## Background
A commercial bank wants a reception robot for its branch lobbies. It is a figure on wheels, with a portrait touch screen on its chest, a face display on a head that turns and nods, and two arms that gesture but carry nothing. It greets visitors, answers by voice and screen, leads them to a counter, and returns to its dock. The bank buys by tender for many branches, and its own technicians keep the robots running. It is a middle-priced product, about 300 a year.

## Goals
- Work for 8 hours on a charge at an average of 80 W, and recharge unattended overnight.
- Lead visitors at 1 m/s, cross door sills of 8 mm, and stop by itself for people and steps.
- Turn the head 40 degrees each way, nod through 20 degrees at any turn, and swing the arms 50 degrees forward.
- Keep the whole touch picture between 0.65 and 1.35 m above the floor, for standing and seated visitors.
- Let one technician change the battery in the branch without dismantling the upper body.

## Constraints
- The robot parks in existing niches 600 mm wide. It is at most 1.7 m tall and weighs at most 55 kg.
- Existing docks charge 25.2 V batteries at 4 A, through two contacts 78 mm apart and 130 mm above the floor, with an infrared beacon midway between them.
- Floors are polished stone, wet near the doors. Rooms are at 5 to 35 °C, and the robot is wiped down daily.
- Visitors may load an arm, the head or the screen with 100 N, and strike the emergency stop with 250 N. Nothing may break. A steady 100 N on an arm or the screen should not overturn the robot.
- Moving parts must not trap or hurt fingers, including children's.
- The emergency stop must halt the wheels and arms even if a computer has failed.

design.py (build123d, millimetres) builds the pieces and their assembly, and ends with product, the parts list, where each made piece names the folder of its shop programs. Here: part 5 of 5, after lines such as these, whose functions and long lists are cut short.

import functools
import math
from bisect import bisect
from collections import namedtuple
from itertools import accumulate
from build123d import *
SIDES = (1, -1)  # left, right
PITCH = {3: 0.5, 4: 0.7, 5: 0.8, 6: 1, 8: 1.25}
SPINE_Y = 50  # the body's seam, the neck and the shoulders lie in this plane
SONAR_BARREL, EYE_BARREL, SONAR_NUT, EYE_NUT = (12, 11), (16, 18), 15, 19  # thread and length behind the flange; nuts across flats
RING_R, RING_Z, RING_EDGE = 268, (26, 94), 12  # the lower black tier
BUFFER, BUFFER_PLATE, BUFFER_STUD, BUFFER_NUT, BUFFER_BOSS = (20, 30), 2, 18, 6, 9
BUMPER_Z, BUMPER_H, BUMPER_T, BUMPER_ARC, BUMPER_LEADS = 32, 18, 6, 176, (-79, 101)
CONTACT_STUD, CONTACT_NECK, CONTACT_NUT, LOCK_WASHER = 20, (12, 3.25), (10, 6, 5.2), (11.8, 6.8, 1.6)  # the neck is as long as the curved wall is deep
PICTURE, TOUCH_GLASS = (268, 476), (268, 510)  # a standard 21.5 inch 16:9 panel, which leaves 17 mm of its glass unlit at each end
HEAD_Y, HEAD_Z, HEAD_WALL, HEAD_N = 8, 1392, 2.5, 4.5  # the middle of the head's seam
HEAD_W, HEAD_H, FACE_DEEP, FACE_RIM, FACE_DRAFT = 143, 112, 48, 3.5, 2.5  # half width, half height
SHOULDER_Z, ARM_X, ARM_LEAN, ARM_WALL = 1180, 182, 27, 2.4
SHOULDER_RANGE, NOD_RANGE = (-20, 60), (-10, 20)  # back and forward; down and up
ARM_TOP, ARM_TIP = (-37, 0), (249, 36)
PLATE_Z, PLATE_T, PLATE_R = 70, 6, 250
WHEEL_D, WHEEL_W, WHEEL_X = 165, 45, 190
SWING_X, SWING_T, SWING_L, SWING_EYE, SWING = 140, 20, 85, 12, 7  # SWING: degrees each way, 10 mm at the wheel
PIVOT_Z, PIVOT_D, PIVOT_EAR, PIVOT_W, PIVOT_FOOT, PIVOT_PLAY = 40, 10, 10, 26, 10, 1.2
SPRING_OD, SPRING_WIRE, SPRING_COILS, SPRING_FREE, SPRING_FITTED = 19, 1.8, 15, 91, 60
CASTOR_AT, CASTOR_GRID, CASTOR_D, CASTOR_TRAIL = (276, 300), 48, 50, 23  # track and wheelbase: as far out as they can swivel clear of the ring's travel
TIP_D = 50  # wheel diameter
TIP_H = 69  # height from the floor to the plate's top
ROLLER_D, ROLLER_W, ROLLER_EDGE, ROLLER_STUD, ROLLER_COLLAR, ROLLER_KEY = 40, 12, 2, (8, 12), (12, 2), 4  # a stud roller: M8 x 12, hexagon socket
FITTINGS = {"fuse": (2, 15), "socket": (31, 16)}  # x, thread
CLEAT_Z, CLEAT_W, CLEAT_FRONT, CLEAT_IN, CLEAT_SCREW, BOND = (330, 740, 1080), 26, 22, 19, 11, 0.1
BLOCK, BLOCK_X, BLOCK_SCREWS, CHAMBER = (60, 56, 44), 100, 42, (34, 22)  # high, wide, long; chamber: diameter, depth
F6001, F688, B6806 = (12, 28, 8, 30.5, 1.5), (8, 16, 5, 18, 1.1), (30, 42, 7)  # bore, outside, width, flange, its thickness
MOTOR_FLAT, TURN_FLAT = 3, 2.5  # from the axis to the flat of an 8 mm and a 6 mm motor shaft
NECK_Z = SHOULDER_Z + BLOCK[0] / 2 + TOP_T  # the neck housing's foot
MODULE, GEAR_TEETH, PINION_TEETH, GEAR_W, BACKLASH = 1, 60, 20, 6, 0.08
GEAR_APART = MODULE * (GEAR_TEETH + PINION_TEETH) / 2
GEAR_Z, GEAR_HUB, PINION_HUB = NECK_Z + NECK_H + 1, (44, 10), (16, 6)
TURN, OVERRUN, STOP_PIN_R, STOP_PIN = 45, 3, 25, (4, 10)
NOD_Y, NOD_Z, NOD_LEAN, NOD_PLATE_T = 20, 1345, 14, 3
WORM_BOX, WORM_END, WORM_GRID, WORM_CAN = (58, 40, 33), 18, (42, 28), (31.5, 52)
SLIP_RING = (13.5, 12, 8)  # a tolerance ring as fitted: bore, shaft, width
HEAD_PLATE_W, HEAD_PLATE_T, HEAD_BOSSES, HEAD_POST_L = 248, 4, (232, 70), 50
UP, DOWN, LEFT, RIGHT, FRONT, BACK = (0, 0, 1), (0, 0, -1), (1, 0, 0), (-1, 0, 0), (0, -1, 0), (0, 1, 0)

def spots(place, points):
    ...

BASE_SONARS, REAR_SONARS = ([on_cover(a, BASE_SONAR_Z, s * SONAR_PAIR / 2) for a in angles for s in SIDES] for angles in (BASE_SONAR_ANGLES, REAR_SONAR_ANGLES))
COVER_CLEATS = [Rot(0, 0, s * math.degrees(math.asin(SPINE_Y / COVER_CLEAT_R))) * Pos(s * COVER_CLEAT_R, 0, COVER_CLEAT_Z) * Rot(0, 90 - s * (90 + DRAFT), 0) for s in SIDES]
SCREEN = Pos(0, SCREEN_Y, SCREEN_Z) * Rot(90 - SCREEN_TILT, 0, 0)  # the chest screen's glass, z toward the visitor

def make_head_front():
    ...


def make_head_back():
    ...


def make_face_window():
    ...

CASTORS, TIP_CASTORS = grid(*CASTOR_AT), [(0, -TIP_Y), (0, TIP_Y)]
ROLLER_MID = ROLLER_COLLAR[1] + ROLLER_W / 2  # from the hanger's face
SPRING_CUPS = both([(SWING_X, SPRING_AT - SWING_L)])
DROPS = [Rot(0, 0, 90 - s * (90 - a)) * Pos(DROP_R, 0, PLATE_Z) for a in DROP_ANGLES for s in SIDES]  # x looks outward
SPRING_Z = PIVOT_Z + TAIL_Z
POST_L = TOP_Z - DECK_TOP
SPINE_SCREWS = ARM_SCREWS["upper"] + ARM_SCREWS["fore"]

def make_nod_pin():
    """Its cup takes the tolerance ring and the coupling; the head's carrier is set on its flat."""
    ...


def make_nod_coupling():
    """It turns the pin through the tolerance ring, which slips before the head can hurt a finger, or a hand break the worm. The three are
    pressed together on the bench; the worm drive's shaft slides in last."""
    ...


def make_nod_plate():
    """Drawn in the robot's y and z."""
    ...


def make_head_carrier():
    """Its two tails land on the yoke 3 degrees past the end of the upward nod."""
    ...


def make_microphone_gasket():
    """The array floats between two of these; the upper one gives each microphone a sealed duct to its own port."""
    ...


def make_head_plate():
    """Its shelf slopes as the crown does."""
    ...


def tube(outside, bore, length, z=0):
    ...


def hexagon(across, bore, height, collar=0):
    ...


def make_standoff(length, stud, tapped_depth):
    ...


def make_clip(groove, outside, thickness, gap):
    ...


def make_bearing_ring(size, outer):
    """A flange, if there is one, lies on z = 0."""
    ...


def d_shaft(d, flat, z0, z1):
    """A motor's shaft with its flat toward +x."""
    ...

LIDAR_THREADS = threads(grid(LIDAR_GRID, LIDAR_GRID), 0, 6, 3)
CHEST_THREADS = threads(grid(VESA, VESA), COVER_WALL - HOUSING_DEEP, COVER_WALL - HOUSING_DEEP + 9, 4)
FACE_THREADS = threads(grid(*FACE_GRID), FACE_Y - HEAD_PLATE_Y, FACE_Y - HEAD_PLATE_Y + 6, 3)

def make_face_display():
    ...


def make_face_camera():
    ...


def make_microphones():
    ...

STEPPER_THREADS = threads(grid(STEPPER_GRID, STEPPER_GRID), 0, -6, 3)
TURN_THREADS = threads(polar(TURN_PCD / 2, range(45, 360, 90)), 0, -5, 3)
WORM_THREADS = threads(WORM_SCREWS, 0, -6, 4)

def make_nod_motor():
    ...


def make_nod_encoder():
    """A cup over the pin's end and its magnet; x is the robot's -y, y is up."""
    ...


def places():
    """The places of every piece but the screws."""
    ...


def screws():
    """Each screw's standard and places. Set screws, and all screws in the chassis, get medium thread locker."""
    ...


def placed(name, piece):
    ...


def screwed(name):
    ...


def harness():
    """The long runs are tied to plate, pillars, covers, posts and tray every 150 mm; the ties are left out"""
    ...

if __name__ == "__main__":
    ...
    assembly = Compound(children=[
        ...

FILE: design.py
        *placed("Turn motor shaft", d_shaft(6, TURN_FLAT, -4.8, 16)),  # Turn motor shaft
        *placed("Nod bearing outer", make_bearing_ring(F688, True)),  # Nod bearing outer
        *placed("Nod bearing inner", make_bearing_ring(F688, False)),  # Nod bearing inner
        *placed("Nod pin", make_nod_pin()),  # Nod pin
        *placed("Nod coupling", make_nod_coupling()),  # Nod coupling
        *placed("Tolerance ring", tube(SLIP_RING[0] + 0.04, SLIP_RING[1] - 0.04, SLIP_RING[2])),  # Tolerance ring
        *placed("Nod stop nut", hexagon(8, 5, 4.7)),  # Nod stop nut
        *placed("Nod clip", make_clip(6, 12, 0.7, 4)),  # Nod clip
        *placed("Nod magnet", tube(6, 0, 2.5)),  # Nod magnet
        *placed("Nod encoder", make_nod_encoder()),  # Nod encoder
        *placed("Nod plate", make_nod_plate()),  # Nod plate
        *placed("Nod motor", make_nod_motor()),  # Nod motor
        *placed("Nod motor shaft", d_shaft(8, MOTOR_FLAT, -WORM_BOX[2] + 1, 15)),  # Nod motor shaft
        *placed("Head carrier", make_head_carrier()),  # Head carrier
        *placed("Head plate", make_head_plate()),  # Head plate
        *placed("Face display", make_face_display()),  # Face display
        *placed("Face window", make_face_window()),  # Face window
        *placed("Head standoff", make_standoff(HEAD_POST_L, 8, 7)),  # Head standoff
        *placed("Microphone ring", make_microphones()),  # Microphone ring
        *placed("Microphone gasket", make_microphone_gasket()),  # Microphone gasket
        *placed("Face camera", make_face_camera()),  # Face camera
        *placed("Head front", make_head_front()),  # Head front
        *placed("Head back", make_head_back()),  # Head back
        *screwed("Castor screw"),  # Castor screw
        *screwed("Hanger screw"),  # Hanger screw
        *screwed("Drop sensor screw"),  # Drop sensor screw
        *screwed("Drop bracket screw"),  # Drop bracket screw
        *screwed("Pivot block screw"),  # Pivot block screw
        *screwed("Axle cap screw"),  # Axle cap screw
        *screwed("Spring seat screw"),  # Spring seat screw
        *screwed("Pillar screw"),  # Pillar screw
        *screwed("Strap screw"),  # Strap screw
        *screwed("Sensor hub screw"),  # Sensor hub screw
        *screwed("Lidar screw"),  # Lidar screw
        *screwed("Lidar bracket screw"),  # Lidar bracket screw
        *screwed("Ring screw"),  # Ring screw
        *screwed("Cover screw"),  # Cover screw
        *screwed("Deck screw"),  # Deck screw
        *screwed("Post foot screw"),  # Post foot screw
        *screwed("Post top screw"),  # Post top screw
        *screwed("Deck unit screw"),  # Deck unit screw
        *screwed("Power board screw"),  # Power board screw
        *screwed("Joint board screw"),  # Joint board screw
        *screwed("Computer screw"),  # Computer screw
        *screwed("Fan screw"),  # Fan screw
        *screwed("Bar screw"),  # Bar screw
        *screwed("Bracket screw"),  # Bracket screw
        *screwed("Screen screw"),  # Screen screw
        *screwed("Cleat screw"),  # Cleat screw
        *screwed("Shell screw"),  # Shell screw
        *screwed("Speaker screw"),  # Speaker screw
        *screwed("Stop bracket screw"),  # Stop bracket screw
        *screwed("Block foot screw"),  # Block foot screw
        *screwed("Neck plate screw"),  # Neck plate screw
        *screwed("Shoulder motor screw"),  # Shoulder motor screw
        *screwed("Motor plate screw"),  # Motor plate screw
        *screwed("Shoulder set screw"),  # Shoulder set screw
        *screwed("Arm screw"),  # Arm screw
        *screwed("Neck housing screw"),  # Neck housing screw
        *screwed("Reader screw"),  # Reader screw
        *screwed("Turn motor screw"),  # Turn motor screw
        *screwed("Pinion set screw"),  # Pinion set screw
        *screwed("Gear set screw"),  # Gear set screw
        *screwed("Collar set screw"),  # Collar set screw
        *screwed("Nod stop screw"),  # Nod stop screw
        *screwed("Yoke set screw"),  # Yoke set screw
        *screwed("Nod set screw"),  # Nod set screw
        *screwed("Carrier set screw"),  # Carrier set screw
        *screwed("Nod motor screw"),  # Nod motor screw
        *screwed("Nod plate screw"),  # Nod plate screw
        *screwed("Encoder screw"),  # Encoder screw
        *screwed("Carrier screw"),  # Carrier screw
        *screwed("Guard screw"),  # Guard screw
        *screwed("Face screw"),  # Face screw
        *screwed("Head screw"),  # Head screw
    ])

    def every(*names):
        """All copies of these pieces."""
        return [f"{name}-{k + 1}" for name in names for k in range(len(places()[name] if name in places() else screws()[name][1]))]

    def half(side, *names):
        """The left (0) or right (1) copies of pieces that each side has."""
        return [c for name in names for copies in [every(name)] for c in copies[side * len(copies) // 2 : (side + 1) * len(copies) // 2]]

    def put(copies, way=None, travel=None):
        return {"put": every(copies) if isinstance(copies, str) else copies, **({"from": list(way), "travel": travel} if way else {})}

    def aimed(copies, travel, sign=1):
        """One step for each copy, which comes in along its own axis."""
        copies = every(copies) if isinstance(copies, str) else copies
        where = lambda name, k: (places()[name] if name in places() else screws()[name][1])[int(k) - 1]
        return [put([c], where(*c.rsplit("-", 1)).z_axis.direction * sign, travel) for c in copies]

    def driven(*groups):
        """Screws, set by set; those that point the same way share a step."""
        steps = {}
        for n, group in enumerate(groups):
            for step in aimed(group, 32):
                steps.setdefault((n, *(round(v, 4) for v in step["from"])), {**step, "put": []})["put"] += step["put"]
        return list(steps.values())

    def group(name, steps, way, travel):
        return [{"group": name, "steps": steps}, put(["@" + name], way, travel)]

    def thread(male, d, pitch, z0, z1):
        return {"male": male, "d": d, "pitch": pitch, "from": [0, 0, z0], "to": [0, 0, z1]}

    def barrel(size):
        return thread(True, size[0], 1, 0, -size[1])

    def unit(name, grams, finish="black plastic", material=None, **more):
        return {"bought": name, "grams": grams, "finish": finish, **({"material": material} if material else {}), **more}

    def parts_of(name, finishes, **more):
        """A unit that is sold as one: each of its parts with its grams and finish."""
        return {part: unit(name, grams, finish, **more.get(part.split()[-1], {})) for part, (grams, finish) in finishes.items()}

    ARMS = [[f"{side} {part} {h}" for part in ("upper arm", "forearm") for h in ("inner", "outer")] for side in ("Left", "Right")]

    MADE = {
        ("mild steel S235", "black paint"): ["Base plate"],
        ("mild steel S235", "zinc steel"): ["Deck", "Axle cap"],
        ("galvanised steel DX51D", "zinc steel"): ["Battery tray", "Battery strap", "Drop bracket", "Lidar bracket", "Service panel", "Screen bracket", "Stop bracket"],
        ("stainless steel 304", "grey paint"): ["Grille"],
        ("stainless steel 303", "stainless steel"): ["Pivot pin", "Shoulder shaft", "Flag collar", "Nod pin", "Nod coupling", "Neck pinion"],
        ("spring steel", "zinc steel"): ["Wheel spring"],
        ("aluminium 6061-T6", "aluminium"): ["Pivot block", "Swing arm", "Deck pillar", "Lower bar", "Upper bar", "Board tray", "Shoulder plate", "Shoulder block", "Motor plate", "Arm spine",
                                             "Neck plate", "Neck housing", "Neck sleeve", "Bearing spacer", "Inner spacer", "Code spacer", "Neck yoke", "Nod plate", "Head carrier", "Side tip hanger"],
        ("aluminium 6063-T6", "aluminium"): ["Column post"],
        ("aluminium 5052-H32", "aluminium"): ["Head plate"],
        ("brass C360", "brass"): ["Charge contact", "Neck gear"],
        ("acetal (POM)", "black plastic"): ["Neck collar", "Spring cup"],
        ("PA12", "black plastic"): ["Neck guard"],
        ("ABS", "#101114 plastic"): ["Bumper ring", "Base cover", "Rear cover", "Cover cleat"],
        ("ABS", "white plastic"): ["Front shell", "Rear shell", "Screen housing", "Shell cleat", "Light clip", "Speaker ring", "Head front", "Head back", *ARMS[0], *ARMS[1]],
        ("acrylic", "#0b0d14 plastic"): ["Screen bezel", "Face window"],
        ("foam", "black foam"): ["Battery pad", "Cover pad", "Microphone gasket"],
        ("FR4", "green plastic"): ["Power board", "Joint board"],
    }
    STANDARD = {"Pivot clip": "DIN6799 8", "Nod clip": "DIN6799 6", "Sensor nut": "ISO4035 M8x1", "Arm nut": "ISO7040 M8", "Arm washer": "ISO7089 M8",
                "Computer standoff": "STANDOFF M4x6", "Fan nut": "CLINCH M4", "Cleat insert": "INSERT M4x8", "Cover insert": "INSERT M4x8", "Nod stop nut": "ISO4032 M5",
                **{f"{name} dowel": "ISO2338 4x10" for name in ("Pivot", "Hanger", "Block", "Arm", "Neck")},
                "Deck standoff": "STANDOFF M3x12", "Tray standoff": "STANDOFF M3x12", "Stop pin": "ISO2338 4x10", "Nod magnet": "MAGNET 6x2.5", **{n: s for n, (s, _) in screws().items()}}
    pieces = {name: {"folder": name.lower().replace(" ", "_"), "material": material, "finish": finish} for (material, finish), names in MADE.items() for name in names}
    pieces |= {name: {"bought": standard} for name, standard in STANDARD.items()}
    pieces |= {
        **parts_of("swivel castor, top plate 60 x 60, 50 x 20 rubber, 40 kg", {"Castor plate": (86, "zinc steel"), "Castor fork": (93, "zinc steel"), "Castor wheel": (33, "grey rubber")}),
        **parts_of("fixed castor, rubber 50 x 18, plate 60 x 60, 40 kg", {"Tip bracket": (101, "zinc steel"), "Tip wheel": (36, "grey rubber")}, bracket={"material": "zinc steel"}, wheel={"material": "rubber"}),
        **parts_of("stud roller 40 x 12, polyurethane tread on a 608-2RS, stud M8 x 12 with hexagon socket, 30 kg", {"Side tip stud": (13, "zinc steel"), "Side tip wheel": (24, "black rubber")},
                   stud={"material": "steel", "threads": [thread(True, ROLLER_STUD[0], PITCH[ROLLER_STUD[0]], 0, -ROLLER_STUD[1])]}, wheel={"material": "rubber PU"}),
        **parts_of("hub motor 6.5 inch, 24 V 150 W, 4 N m rated, 10 N m peak, with Hall sensors and 1024-line encoder",
                   {"Hub stator": (1450, "steel"), "Hub rotor": (1050, "aluminium"), "Tyre": (400, "black rubber")}, Tyre={"material": "rubber"}),
        **parts_of("geared stepper motor NEMA 17, 24 V 1.5 A, planetary gearbox 10:1, 3 N m", {"Shoulder motor": (560, "black paint"), "Shoulder motor shaft": (12, "steel")}, motor={"threads": STEPPER_THREADS}),
        **parts_of("DC motor with planetary gearhead, 28 x 71, 12 V 0.7 A, 60 rpm, 0.6 N m", {"Turn motor": (165, "steel"), "Turn motor shaft": (6, "steel")}, motor={"threads": TURN_THREADS}),
        **parts_of("DC motor with self-locking worm gearhead 5840, 12 V 1.2 A, 10 rpm, 3.5 N m", {"Nod motor": (370, "zinc steel"), "Nod motor shaft": (17, "steel")}, motor={"threads": WORM_THREADS}),
        **parts_of("flanged ball bearing F6001-2RS, 12 x 28 x 8", {"Shoulder bearing outer": (17, "steel"), "Shoulder bearing inner": (7, "steel")}),
        **parts_of("ball bearing 6806-2RS, 30 x 42 x 7", {"Neck bearing outer": (16, "steel"), "Neck bearing inner": (10, "steel")}),
        **parts_of("flanged ball bearing F688-2Z, 8 x 16 x 5", {"Nod bearing outer": (3, "steel"), "Nod bearing inner": (1.5, "steel")}),
        **parts_of("fan 80 x 80 x 25, 12 V 1.5 W", {"Fan frame": (50, "black plastic"), "Fan rotor": (30, "black plastic")}),
        **parts_of("emergency stop 22 mm with 40 mm mushroom head, latching, 2 NC, 24 V 3 A",
                   {"Stop button body": (14, "yellow plastic"), "Stop button head": (14, "red plastic"), "Stop button contacts": (26, "black plastic"), "Stop button nut": (3, "black plastic")},
                   body={"threads": [thread(True, 22, 1.5, -0.5, -13)]}, nut={"threads": [thread(False, 22, 1.5, 0, 6)]}),
        "Main switch": unit("rectangular rocker switch 32 x 25, cut-out 30.2 x 22.2, 2-pole, 16 A", 15.5, material="pa66"),
        "Fuse holder": unit("panel fuse holder M15 with 25 A fuse, 6.3 x 32", 16, threads=[thread(True, FITTINGS["fuse"][1], 1, 0, -12)]),
        "Charge socket": unit("charge socket GX16, 2 poles, 8 A", 12, "chrome", threads=[thread(True, FITTINGS["socket"][1], 1, 0, -12)]),
        **{f"{name.title()} nut": unit(f"panel nut M{d} x 1", 3, "zinc steel", "steel", threads=[thread(False, d, 1, 0, 3)]) for name, (_, d) in FITTINGS.items()},
        "Swing bush": unit("flanged plain bush 10 x 12 x 10, flange 18, plastic", 0.7, "dark grey plastic", "filled pa6 with solid lubricant"),
        "Cable grommet": unit("rubber grommet for a 12 mm hole in 6 mm plate, bore 9", 0.5, "black rubber", "rubber"),
        "Edge trim": unit("rubber edge trim 5.5 x 5.5, self-adhesive, cut to length", 5, "black rubber", "rubber"),
        "Tolerance ring": unit("tolerance ring BN 12 x 8, light series, for a 13.5 mm bore, slips at 1.5 N m", 0.6, "steel", "spring steel"),
        **{f"{name} washer": unit("large washer ISO 7093 M6, 18 x 6.4 x 1.6", 2.8, "zinc steel", "steel") for name in ("Contact", "Ring")},
        **{f"{name} nut": unit("brass hexagon nut ISO 4032 M6", 2.6, "brass", "brass", threads=[thread(False, 6, 1, 0, CONTACT_NUT[2])]) for name in ("Contact", "Lug")},
        "Lock washer": unit("spring lock washer M6, DIN 127 B, 6.1 x 11.8 x 1.6", 0.855, "zinc steel", "zinc steel"),
        **parts_of("crimp ring terminal M6, red, 0.5-1.5 mm2", {"Contact lug": (0.86, "tin"), "Lug sleeve": (0.08, "red plastic")}, lug={"material": "copper, tinned"}, sleeve={"material": "pvc"}),
        **parts_of("latching in-line connector, keyed, 16 poles at 3 mm pitch, 5 A a pole, with adhesive foot", {"Cover socket": (6, "black plastic"), "Cover plug": (4, "black plastic")}),
        **{f"{name} washer": unit("thick washer DIN 7349 M6, 17 x 6.4 x 3", 4.6, "zinc steel", "steel") for name in ("Pillar", "Deck")},
        **parts_of("rubber buffer mount 20 x 30 M6, 45 Shore A, stud 18 mm and tapped hole", {"Buffer foot": (8.5, "zinc steel"), "Buffer rubber": (9, "black rubber"), "Buffer top": (6, "zinc steel")},
                   foot={"material": "steel", "threads": [thread(True, 6, 1, 0, -BUFFER_STUD)]}, rubber={"material": "rubber"},
                   top={"material": "steel", "threads": [thread(False, 6, 1, BUFFER[1], BUFFER[1] - BUFFER_NUT)]}),
        "Head standoff": unit("brass standoff M3 x 50 with 8 mm stud", 11, "brass", "brass", threads=[thread(True, 3, 0.5, 0, -8), thread(False, 3, 0.5, 50, 43)]),
        "Slot nut": unit("T-slot nut with sprung ball for profile 20, slot 6, M5, steel", 3, "zinc steel", "steel", threads=[thread(False, 5, 0.8, 1.3, -3.1)]),
        "Post pin": unit("slotted spring pin ISO 8752 4 x 24, heavy duty, 11.24 kN", 1.411, "blackened steel", "spring steel"),
        "Neck circlip": unit("shaft circlip DIN 471 30 x 1.5, groove 28.6 x 1.6", 3.3, "blackened steel", "spring steel", flexible=True),
        "Shaft circlip": unit("shaft circlip DIN 471 12 x 1, groove 11.5 x 1.1", 0.5, "blackened steel", "spring steel", flexible=True),
        "Battery": unit("lithium battery pack 25.2 V 30 Ah, 7S6P of 21700 cells, with protection board, thermistor, separate charge port and RS-485", 3700, "blue plastic"),
        "Lidar": unit("lidar scanner 360 degrees, 25 m, 5 V 2 W", 170, threads=LIDAR_THREADS),
        "Drop sensor": unit("infrared drop sensor 5 V, 2 to 15 cm", 4),
        "Bumper strip": unit("safety edge strip 18 x 6, self-adhesive, normally closed, 24 V 0.5 A", 85, "black rubber", "rubber"),
        "Base sonar": unit("ultrasonic transducer 40 kHz, flange 14, M12 x 1", 4, "#55585e plastic", threads=[barrel(SONAR_BARREL)]),
        "Column sonar": unit("ultrasonic transducer 40 kHz, flange 14, M12 x 1", 4, "#3a3d42 plastic", threads=[barrel(SONAR_BARREL)]),
        "Dock receiver": unit("infrared dock beacon receiver, three sectors, flange 14, M12 x 1, 5 V", 4, "#15171c plastic", threads=[barrel(SONAR_BARREL)]),
        "Obstacle eye": unit("time-of-flight depth camera 100 x 75 degrees, flange 24, M16 x 1, USB 5 V", 10, "#15171c plastic", threads=[barrel(EYE_BARREL)]),
        **{f"{name} nut": unit(f"panel nut M{d} x 1", 1.5, "zinc steel", "steel", threads=[thread(False, d, 1, 0, 3)]) for name, (d, _) in (("Sonar", SONAR_BARREL), ("Eye", EYE_BARREL))},
        "Sensor hub": unit("ultrasonic sensor hub, 8 send and receive channels, 9 inputs for drop sensors, safety edges and dock receiver, 2 stop outputs, CAN, 12 V 2 W", 130),
        "Wheel driver": unit("dual hub servo driver 24 V, 2 x 15 A, CAN, forward and reverse limit inputs, brakes by shorting the windings when its supply drops", 450, "aluminium"),
        "Navigation computer": unit("navigation computer with inertial unit, CAN, RS-485, analogue inputs and outputs, 12 V 10 W", 300, "aluminium"),
        "Computer": unit("Android computer with display drivers and amplifier, 12 V 10 W", 420, "aluminium"),
        "Chest display": unit("open-frame touch display 21.5 inch 16:9, picture 476 x 268, frame 520 x 292, VESA 100, 12 V 16 W", 2900, "#a9cbe0 plastic", threads=CHEST_THREADS),
        "Face display": unit("open-frame display 9.7 inch, 12 V 3 W", 330, "#2c3a55 plastic", threads=FACE_THREADS),
        "Face camera": unit("camera module 2 MP, USB 5 V", 4),
        "Microphone ring": unit("six-microphone array, USB 5 V", 18),
        "Speaker": unit("loudspeaker 66 mm, 4 ohm, 5 W", 110),
        "Light strip": unit("LED neon strip, T section 20 x 11, blue, 12 V 2 W", 95, "#1f5bff plastic", "PVC"),
        "Home sensor": unit("inductive proximity sensor M8 x 1, 2 mm, NPN, 12 V", 12, "steel", threads=[thread(True, 8, 1, 0, 30)]),
        "Code ring": unit("magnetic code ring with two nonius tracks, 34 x 30 x 8", 10, "dark grey plastic"),
        "Turn reader": unit("absolute magnetic ring encoder read head, SSI, 5 V", 4),
        "Nod encoder": unit("magnetic angle encoder, 5 V", 9),
    }

    order = [put("Base plate"), put(every("Castor plate", "Castor fork", "Castor wheel"), DOWN, 20), put(every("Tip bracket", "Tip wheel"), DOWN, 20),
             put("Cable grommet", UP, 20), put("Spring cup", DOWN, 50), put("Wheel spring", DOWN, 60)]
    for k in range(1, len(DROPS) + 1):
        order += group(f"drop sensor {k}", [put([f"Drop bracket-{k}"]), *aimed([f"Drop sensor-{k}"], 10), *driven(every("Drop sensor screw")[2 * k - 2 : 2 * k])], DOWN, 20)
    order += driven("Castor screw", "Drop bracket screw")
    for k, s in enumerate(SIDES):
        order += group(f"pivot {k + 1}", [put(half(k, "Pivot block")), put(half(k, "Pivot dowel"), UP, 10)], DOWN, 20) + driven(half(k, "Pivot block screw"))
        order += group(f"wheel {k + 1}", [put(half(k, "Swing arm")), *aimed(half(k, "Swing bush"), 15), put(half(k, "Hub stator", "Hub rotor", "Tyre"), UP, 40),
                                          put(half(k, "Axle cap"), UP, 20), *driven(half(k, "Axle cap screw"), half(k, "Spring seat screw"))], DOWN, 170)
        order += [*aimed(half(k, "Pivot pin"), 55, -1), put(half(k, "Pivot clip"), (0, s, 0), 20)]
        order += group(f"side tip {k + 1}", [put(half(k, "Side tip hanger")), put(half(k, "Hanger dowel"), UP, 10),
                                             put(half(k, "Side tip stud", "Side tip wheel"), (s, 0, 0), 20)], DOWN, 80) + driven(half(k, "Hanger screw"))
    order += [
        put("Deck pillar", UP, 20), put("Pillar washer", DOWN, 10), *driven("Pillar screw"), put(every("Buffer foot", "Buffer rubber", "Buffer top"), UP, 20),
        put("Sensor hub", UP, 20), *driven("Sensor hub screw"),
        # The ring goes on from above. Its strips and the drop sensors are plugged into the hub while that lies open.
        *group("bumper", [put("Bumper ring"), put(["Bumper strip-1"], FRONT, 280), put(["Bumper strip-2"], BACK, 280)], UP, 200), put("Ring washer", UP, 10), *driven("Ring screw"),
        *group("battery", [put("Battery tray"), put("Battery", UP, 30), *group("strap", [put("Battery strap"), put("Battery pad", DOWN, 90)], UP, 90)], UP, 150), *driven("Strap screw"),
        *group("lidar", [put("Lidar bracket"), put("Lidar", UP, 20), *driven("Lidar screw")], DOWN, 150), *driven("Lidar bracket screw"),
        *group("column", [put("Deck"), put("Deck standoff", DOWN, 20), put("Edge trim", UP, 10), put("Column post", UP, 20), *driven("Post foot screw")], UP, 30),
        put("Deck washer", UP, 10), *driven("Deck screw"),
        put(every("Wheel driver", "Navigation computer", "Power board"), UP, 50),
        *group("panel", [put("Service panel"), put(every("Main switch", "Fuse holder", "Charge socket"), BACK, 45), put(every("Fuse nut", "Socket nut"), FRONT, 45)], UP, 50),
        *driven("Deck unit screw", "Power board screw"),
        *[put([c], UP, POST_L) for c in sorted(every("Slot nut"), key=lambda c: places()["Slot nut"][int(c.split("-")[1]) - 1].position.Z)],
        *aimed("Post pin", 30), put("Shoulder plate", UP, 20), *driven("Post top screw"), put(every("Lower bar", "Upper bar"), BACK, 20),
        *group("tray", [put("Board tray"), put(every("Tray standoff", "Computer standoff", "Fan nut"), FRONT, 20), put(every("Computer", "Joint board", "Fan frame", "Fan rotor"), BACK, 20),
                        *driven("Computer screw", "Joint board screw", "Fan screw")], BACK, 20), *driven("Bar screw"),
        *group("stop", [put("Stop bracket"), put(every("Stop button body", "Stop button head"), BACK, 20), put("Stop button nut", FRONT, 20), put("Stop button contacts", FRONT, 20)], BACK, 70),
        *driven("Stop bracket screw")]
    for k, s in enumerate(SIDES):
        out, inward, (upper_in, upper_out, fore_in, fore_out) = (s, 0, 0), (-s, 0, 0), ARMS[k]
        rings = list(zip(half(k, "Shoulder bearing outer"), half(k, "Shoulder bearing inner")))
        arm = [put(half(k, "Shoulder shaft")), put(half(k, "Arm dowel"), out, 25), put(upper_in, inward, 90), *[put(half(k, name), out, 25) for name in ("Arm spine", "Arm washer", "Arm nut")],
               put(fore_in, inward, 30), put(every(upper_out, fore_out), out, 30), *driven(half(k, "Arm screw"))]
        motor = [put(half(k, "Shoulder motor", "Shoulder motor shaft")), put(half(k, "Motor plate"), out, 25), *driven(half(k, "Shoulder motor screw"))]
        order += group(f"shoulder {k + 1}", [
            put(half(k, "Shoulder block")), *aimed(half(k, "Block dowel"), 10, -1), put(list(rings[0]), inward, 35), put(list(rings[1]), out, 15), *group(f"arm {k + 1}", arm, out, 50),
            put(half(k, "Shaft circlip"), inward, 25), *group(f"flag {k + 1}", [put(half(k, "Flag collar")), *driven(half(k, "Shoulder set screw"))], inward, 25),
            *group(f"motor {k + 1}", motor, inward, 25), *driven(half(k, "Motor plate screw")),
            put(half(k, "Home sensor"), FRONT, 20), put(half(k, "Sensor nut"), FRONT, 20)], UP, 400)
    sleeve = [put("Neck sleeve"), put("Neck collar", UP, 70), *driven("Collar set screw"), *group("gear", [put("Neck gear"), put("Stop pin", UP, 15)], DOWN, 60), *driven("Gear set screw")]
    nod_motor = [put(every("Nod motor", "Nod motor shaft")), put("Nod plate", RIGHT, 20), *driven("Nod motor screw")]
    clutch = [put("Nod pin"), put("Tolerance ring", LEFT, 15), put("Nod coupling", LEFT, 15)]
    yoke = [put("Neck yoke"), *[put([f"Nod bearing outer-{k + 1}", f"Nod bearing inner-{k + 1}"], (s, 0, 0), 10) for k, s in enumerate(SIDES)],
            put("Head carrier", UP, 30), *group("nod clutch", clutch, LEFT, 95), put("Nod clip", BACK, 15), put("Nod magnet", RIGHT, 10), put("Nod encoder", RIGHT, 15),
            *group("nod motor", nod_motor, LEFT, 25), *driven("Encoder screw", "Nod plate screw", "Nod set screw", "Carrier set screw"),
            *group("nod stop", [put("Nod stop screw"), put("Nod stop nut", BACK, 20)], FRONT, 20), put("Neck guard", DOWN, 50), *driven("Guard screw")]
    sonars, nuts, pads, ahead = every("Base sonar"), every("Sonar nut"), every("Cover pad"), len(BASE_SONARS)
    order += [
        *driven("Block foot screw"),
        *group("neck", [put("Neck housing"), put("Neck dowel", DOWN, 10), put(["Neck bearing outer-1", "Neck bearing inner-1"], DOWN, 30), put(every("Bearing spacer", "Inner spacer"), DOWN, 30), put(["Neck bearing outer-2", "Neck bearing inner-2"], DOWN, 30),
                        put(every("Turn motor", "Turn motor shaft"), DOWN, 45), put("Neck plate", DOWN, 60), *driven("Turn motor screw", "Neck housing screw"),
                        put("Neck pinion", UP, 20), *driven("Pinion set screw"), *group("sleeve", sleeve, UP, 60),
                        put(["Code spacer-1"], DOWN, 25), put("Code ring", DOWN, 20), put(["Code spacer-2"], DOWN, 15), put("Neck circlip", DOWN, 10), put("Turn reader", DOWN, 10), *driven("Reader screw")], UP, 60),
        *driven("Neck plate screw"), put("Screen bracket", FRONT, 140), *driven("Bracket screw"),
        *group("front", [put("Front shell"), put("Shell cleat", BACK, 30), *aimed("Cleat insert", 12), *aimed("Column sonar", 20), *aimed(nuts[-4:], 12),
                         *aimed("Obstacle eye", 25), *aimed("Eye nut", 20),
                         *[step for k, s in enumerate(SIDES) for step in (put(half(k, "Light clip"), (-s, 0, 0), 20), put(half(k, "Light strip"), (s, 0, 0), 40))],
                         *group("speaker", [put("Speaker ring"), *aimed("Speaker", 20, -1), *driven("Speaker screw"), *aimed("Grille", 10)], places()["Speaker"][0].z_axis.direction, 60)], FRONT, 380),
        *driven("Cleat screw"),
        *group("screen", [put("Screen housing"), *aimed("Chest display", 40), *aimed("Screen bezel", 10)], SCREEN.z_axis.direction, 20), *driven("Screen screw"),
        put("Rear shell", BACK, 200), *driven("Shell screw"),
        *group("yoke", yoke, UP, 60), *driven("Yoke set screw"), put("Head plate", FRONT, 20), *driven("Carrier screw"),
        *group("microphones", [put("Microphone ring"), *aimed(["Microphone gasket-1"], 10, -1), *aimed(["Microphone gasket-2"], 10)], UP, 10),
        put("Face display", FRONT, 20), put("Head standoff", BACK, 10),
        *group("face", [put("Head front"), put("Face camera", BACK, 50), put("Face window", FRONT, 10)], FRONT, 60), *driven("Face screw"),
        put("Head back", BACK, 110), *driven("Head screw"),
        # The covers go on last, from the front and the back. Each is plugged in while it stands clear of the robot, and comes off the same way.
        *group("cover", [put("Base cover"), *[put([c], -place.x_axis.direction, 20) for c, place in zip(every("Cover cleat"), COVER_CLEATS)],
                         *aimed("Cover insert", 12), put(pads[:2], UP, 10), *aimed(sonars[:ahead], 20), *aimed(nuts[:ahead], 12), put(half(0, "Cover socket", "Cover plug"), DOWN, 20)], FRONT, 340),
        *group("rear cover", [put("Rear cover"), put(pads[2:], UP, 10), *aimed(sonars[ahead:], 20), *aimed("Dock receiver", 20), *aimed(nuts[ahead:-4], 12),
                              *aimed("Charge contact", 25), *aimed("Contact washer", 20), *aimed("Contact nut", 20),
                              *[put(half(k, "Contact lug", "Lug sleeve"), lug.z_axis.direction, 15) for k, lug in enumerate(places()["Contact lug"])],
                              *aimed("Lock washer", 15), *aimed("Lug nut", 15), put(half(1, "Cover socket", "Cover plug"), DOWN, 20)], BACK, 220), *driven("Cover screw")]

    NAMES = ("left", "right")
    bodies = {"frame": ["Base plate-1"]}
    joints, stops, drives, springs = [], [], [], []
    for k, (s, side) in enumerate(zip(SIDES, NAMES)):
        bodies[f"{side} swing"] = half(k, "Swing arm", "Swing bush", "Axle cap", "Axle cap screw", "Spring seat screw", "Hub stator")
        bodies[f"{side} wheel"] = half(k, "Hub rotor", "Tyre")
        bodies[f"{side} arm"] = every(*ARMS[k]) + half(k, "Shoulder shaft", "Shoulder motor shaft", "Shoulder bearing inner", "Flag collar", "Shoulder set screw", "Shaft circlip",
                                                      "Arm dowel", "Arm washer", "Arm nut", "Arm spine", "Arm screw")
        joints += [{"name": f"{side} swing", "type": "hinge", "on": "frame", "moves": f"{side} swing", "at": [s * SWING_X, -SWING_L, PIVOT_Z], "axis": LEFT, "range": [-SWING, SWING]},
                   {"name": f"{side} wheel", "type": "hinge", "on": f"{side} swing", "moves": f"{side} wheel", "at": [s * WHEEL_X, 0, WHEEL_D / 2], "axis": LEFT},
                   {"name": f"{side} shoulder", "type": "hinge", "on": "frame", "moves": f"{side} arm", "at": [s * BLOCK_X, SPINE_Y, SHOULDER_Z], "axis": RIGHT, "range": SHOULDER_RANGE}]
        stops += [{"joint": f"{side} swing", "at": -SWING, "between": [f"Swing arm-{k + 1}", f"Pivot block-{k + 1}"]},
                  {"joint": f"{side} swing", "at": SWING, "between": [f"Swing arm-{k + 1}", f"Spring cup-{k + 1}"]}]
        drives += [{"joint": f"{side} wheel", "by": half(k, "Hub stator", "Hub rotor"), "rated": 4, "peak": 10, "speed": 834},
                   {"joint": f"{side} shoulder", "by": half(k, "Shoulder motor", "Shoulder motor shaft"), "rated": 2.5, "peak": 3, "speed": 45}]
        springs += [{"copy": f"Wheel spring-{k + 1}", "from": [f"{side} swing", [*SPRING_CUPS[k], SPRING_Z]], "to": ["frame", [*SPRING_CUPS[k], SPRING_Z + SPRING_FITTED]]}]
    for k, (x, y) in enumerate(CASTORS, 1):
        bodies |= {f"castor {k}": [f"Castor fork-{k}"], f"castor wheel {k}": [f"Castor wheel-{k}"]}
        joints += [{"name": f"castor {k}", "type": "hinge", "on": "frame", "moves": f"castor {k}", "at": [x, y, PLATE_Z], "axis": UP},
                   {"name": f"castor wheel {k}", "type": "hinge", "on": f"castor {k}", "moves": f"castor wheel {k}", "at": [x, y + CASTOR_TRAIL, CASTOR_D / 2], "axis": LEFT}]
    for k, (x, y) in enumerate(TIP_CASTORS, 1):
        bodies[f"tip wheel {k}"] = [f"Tip wheel-{k}"]
        joints += [{"name": f"tip wheel {k}", "type": "hinge", "on": "frame", "moves": f"tip wheel {k}", "at": [x, y, PLATE_Z - TIP_H + TIP_D / 2], "axis": LEFT}]
    for k, stud in enumerate(places()["Side tip stud"], 1):
        bodies[f"side tip wheel {k}"] = [f"Side tip wheel-{k}"]
        joints += [{"name": f"side tip wheel {k}", "type": "hinge", "on": "frame", "moves": f"side tip wheel {k}", "at": spots(stud, [(0, 0, ROLLER_MID)])[0], "axis": LEFT}]
    bodies["pinion"] = every("Neck pinion", "Pinion set screw", "Turn motor shaft")
    bodies["neck"] = every("Neck sleeve", "Neck gear", "Gear set screw", "Stop pin", "Neck collar", "Collar set screw", "Neck bearing inner", "Inner spacer", "Code spacer", "Code ring", "Neck circlip", "Neck yoke", "Yoke set screw",
                           "Nod bearing outer", "Nod encoder", "Encoder screw", "Nod plate", "Nod plate screw", "Nod motor", "Nod motor screw", "Nod stop screw", "Nod stop nut", "Neck guard", "Guard screw")
    bodies["head"] = every("Nod pin", "Nod coupling", "Tolerance ring", "Nod bearing inner", "Nod clip", "Nod magnet", "Nod motor shaft", "Nod set screw", "Head carrier", "Carrier set screw", "Carrier screw", "Head plate",
                           "Face display", "Head standoff", "Microphone ring", "Microphone gasket", "Head front", "Face window", "Face camera", "Face screw", "Head back", "Head screw")
    joints += [{"name": "head turn", "type": "hinge", "on": "frame", "moves": "neck", "at": [0, SPINE_Y, NECK_Z], "axis": UP, "range": [-TURN, TURN]},
               {"name": "pinion", "type": "hinge", "on": "frame", "moves": "pinion", "at": [0, SPINE_Y + GEAR_APART, GEAR_Z], "axis": UP},
               {"name": "head nod", "type": "hinge", "on": "neck", "moves": "head", "at": [0, NOD_Y, NOD_Z], "axis": RIGHT, "range": NOD_RANGE}]
    drives += [{"joint": "head turn", "by": every("Turn motor", "Turn motor shaft"), "rated": 1, "peak": 2, "speed": 60},
               {"joint": "head nod", "by": every("Nod motor", "Nod motor shaft"), "rated": 1, "peak": 1.2, "speed": 40}]

    def joined(kind, *pairs):
        """Each copy of the first piece with the copy of the second that it belongs to."""
        return [[c, every(b)[k * len(every(b)) // len(every(a))], kind] for a, b in pairs for k, c in enumerate(every(a))]

    product = {
        "name": "Bank lobby reception robot",
        "yearly": 300,
        "pieces": pieces,
        "bodies": bodies,
        "joins": joined("press", ("Swing bush", "Swing arm"), ("Deck standoff", "Deck"), ("Tray standoff", "Board tray"), ("Computer standoff", "Board tray"), ("Fan nut", "Board tray"),
                        ("Cleat insert", "Shell cleat"), ("Cover insert", "Cover cleat"), ("Stop pin", "Neck gear"), ("Tolerance ring", "Nod pin"), ("Nod coupling", "Tolerance ring"),
                        ("Spring cup", "Base plate"), ("Pivot dowel", "Pivot block"), ("Hanger dowel", "Side tip hanger"),
                        ("Block dowel", "Shoulder block"), ("Arm dowel", "Shoulder shaft"), ("Neck dowel", "Neck housing"))
        + [[pin, f"Column post-{k % 2 + (3 if k < 2 * len(CLEAT_Z) else 1)}", "press"] for k, pin in enumerate(every("Post pin"))]
        + joined("snap", ("Cable grommet", "Base plate"), ("Main switch", "Service panel"))
        + joined("glue", ("Edge trim", "Deck"), ("Battery pad", "Battery strap"), ("Bumper strip", "Bumper ring"), ("Cover cleat", "Base cover"), ("Charge contact", "Rear cover"), ("Shell cleat", "Front shell"),
                 ("Light clip", "Front shell"), ("Light strip", "Front shell"), ("Speaker ring", "Front shell"), ("Grille", "Speaker ring"), ("Screen bezel", "Chest display"),
                 ("Code ring", "Neck sleeve"), ("Nod magnet", "Nod pin"), ("Face window", "Head front"), ("Face camera", "Head front"), ("Microphone gasket", "Microphone ring"))
        + [["Microphone gasket-1", "Head plate-1", "glue"]] + [[pad, ("Base cover-1", "Rear cover-1")[k // 2], "glue"] for k, pad in enumerate(pads)]
        + [["Cover socket-1", "Base cover-1", "glue"], ["Cover socket-2", "Rear cover-1", "glue"]],
        "joints": joints,
        "stops": stops,
        "couples": [{"follows": "pinion", "drive": "head turn", "ratio": -GEAR_TEETH / PINION_TEETH, "between": ["Neck pinion-1", "Neck gear-1"]}],
        "drives": drives,
        "tools": [{"on": f"{side.title()} forearm outer-1", "at": spots(arm, [ARM_TIP])[0], "payload_kg": 0} for side, arm in zip(NAMES, places()["Arm spine"])],
        "rolls": {"along": FRONT, "wheels": [[f"{side} wheel", f"Tyre-{k}"] for k, side in enumerate(NAMES, 1)] + [[f"castor wheel {k}", c] for k, c in enumerate(every("Castor wheel"), 1)]},
        "springs": springs,
        # Battery: 25.2 V, 25 A, through fuse and main switch to the power board; the switch's two poles lie in parallel, each with its own leads.
        #   The pack's RS-485 lead gives the navigation computer charge, current and temperature.
        #   680 of its 756 Wh are used: 8.5 hours at 80 W, which is 74 W standing with both steppers holding, and driving for a fifth of the time.
        # Charging: 29.8 V, 4 A, from dock contacts or socket through a diode each, a 5 A fuse and a transistor switch to the pack's own charge port, on the
        #   battery's side of the main switch: switched off, the robot is dead and still charges. The charging minus meets the robot's ground only inside
        #   the pack, whose protection can therefore break it; the navigation computer can open the switch as well. Optocouplers work the switch and
        #   sense both inputs, and a live cord holds the drive relay open.
        # Drive rail: 25.2 V, 20 A, through two relays in series. It feeds the wheel driver (2 x 8 A peak, a cable through each hollow axle for phases,
        #   Hall sensors and encoder) and, by a 4 A fuse, the joint board's four motor drivers. The first relay precharges it through a resistor.
        # Stop loop: 12 V through one contact of the stop button to each relay's coil. A third relay holds itself and the two on; once it has dropped,
        #   only a new pulse from the navigation computer sets it. That reads each contact, and sends none if one has stuck.
        # Limit loops: the hub's forward stop output is wired through the front strip's contact to the wheel driver's forward limit input, and likewise
        #   to the rear. A pressed strip, a drop sensor that loses the floor or a broken wire brakes the wheels without the computer, and bars that
        #   direction only: the robot backs away, and its arms stay powered. If the wheels don't stop, the navigation computer opens the relays.
        # 12 V from the power board's converters: 3 A for navigation computer, sensor hub and stop loop; 5 A for the computer with both displays (3 A at most), shed on the dock.
        # Logic rail: 25.2 V by a 2 A fuse to the joint board, whose own 12 V feeds lights, fan and home sensors, and whose 5 V both absolute neck encoders.
        # Navigation computer: lidar and depth camera (5 V, 1 A); CAN to the wheel driver and to the sensor hub.
        # Sensor hub: a send and a receive lead for each of seven sonar pairs; 5 V and an input for six drop sensors and the dock receiver; an input for each strip.
        # Covers: the leads of each end in one keyed plug, which comes out with it on a coiled cable; the dock's 4 A take two poles each way.
        # Speed, for wet polished stone (friction 0.3, 1.05 m/s2): 1.2 m/s only while the depth camera sees 1.5 m of floor ahead, and a stop takes 0.8 m;
        #   otherwise 0.3 m/s, from which the drop sensors stop it in 58 mm; 0.5 m/s over sills, and never within 1 m of mapped stairs; 0.2 m/s in reverse
        #   and within 0.3 m of obstacles, from which the ring stops it in 10 of its 12 mm, with 160 N. It speeds up at 0.5 m/s2.
        # Joint board: a stepper driver for each shoulder (1.5 A), an H-bridge each for turn (held to 0.85 A) and nod (0.5 A), both pulsed down to 12 V.
        #   It senses the drive rail, and forgets its commands when that drops. The nod presses on a finger with 40 N at most, and reverses when its
        #   encoder lags by 2 degrees; it goes below -5 only with the head turned less than 10 degrees. Motors and home sensors have XH plugs;
        #   encoders, lights, fan and computer have PH plugs.
        # Computer: chest display, speaker, and one cable through the neck sleeve to the face display, which passes USB on to camera and microphones.
        # No axis has a brake: the worm holds the nod, whose clutch gives to 12 N at the crown, and the wheels brake electrically. A pulled arm turns its
        #   gearhead and stepper, which give at 3 N m when on and at once when off, and is homed again.
        "cables": harness(),
        "order": order,
        "show": [{"move": {"roll": 500}, "seconds": 1.5},
                 {"move": {"head nod": -10, "left shoulder": 25, "right shoulder": 25}, "seconds": 0.8}, {"light": True, "seconds": 0.4},
                 {"move": {"head nod": 15, "head turn": 40, "left shoulder": 60, "right shoulder": -15}, "seconds": 1.1},
                 {"move": {"head nod": 5, "head turn": -40, "left shoulder": -15, "right shoulder": 60}, "seconds": 1.7},
                 {"move": {"head nod": 0, "head turn": 0, "left shoulder": 0, "right shoulder": 0}, "seconds": 1.4}],
        "spec": {"grams": 45000, "size": [2 * (RING_R + BUMPER_T), 2 * (RING_R + BUMPER_T), HEAD_Z + HEAD_H], "volts": 25.2, "watts": 80, "run_hours": 8,
                 "mates": [["Screen bracket-1", "VESA 100"], ["Motor plate-1", "NEMA 17"]],
                 "loads": [{"on": "Stop button body-1", "newtons": 250, "way": FRONT}, {"on": "Head carrier-1", "newtons": 100, "way": DOWN},
                           {"on": "Chest display-1", "newtons": 100, "way": BACK, "at": spots(SCREEN, [(0, -PICTURE[1] / 2)])[0]},
                           {"on": "Arm spine-1", "newtons": 100, "way": LEFT, "at": spots(places()["Arm spine"][0], SPINE_SCREWS[-1:])[0]}]},
    }
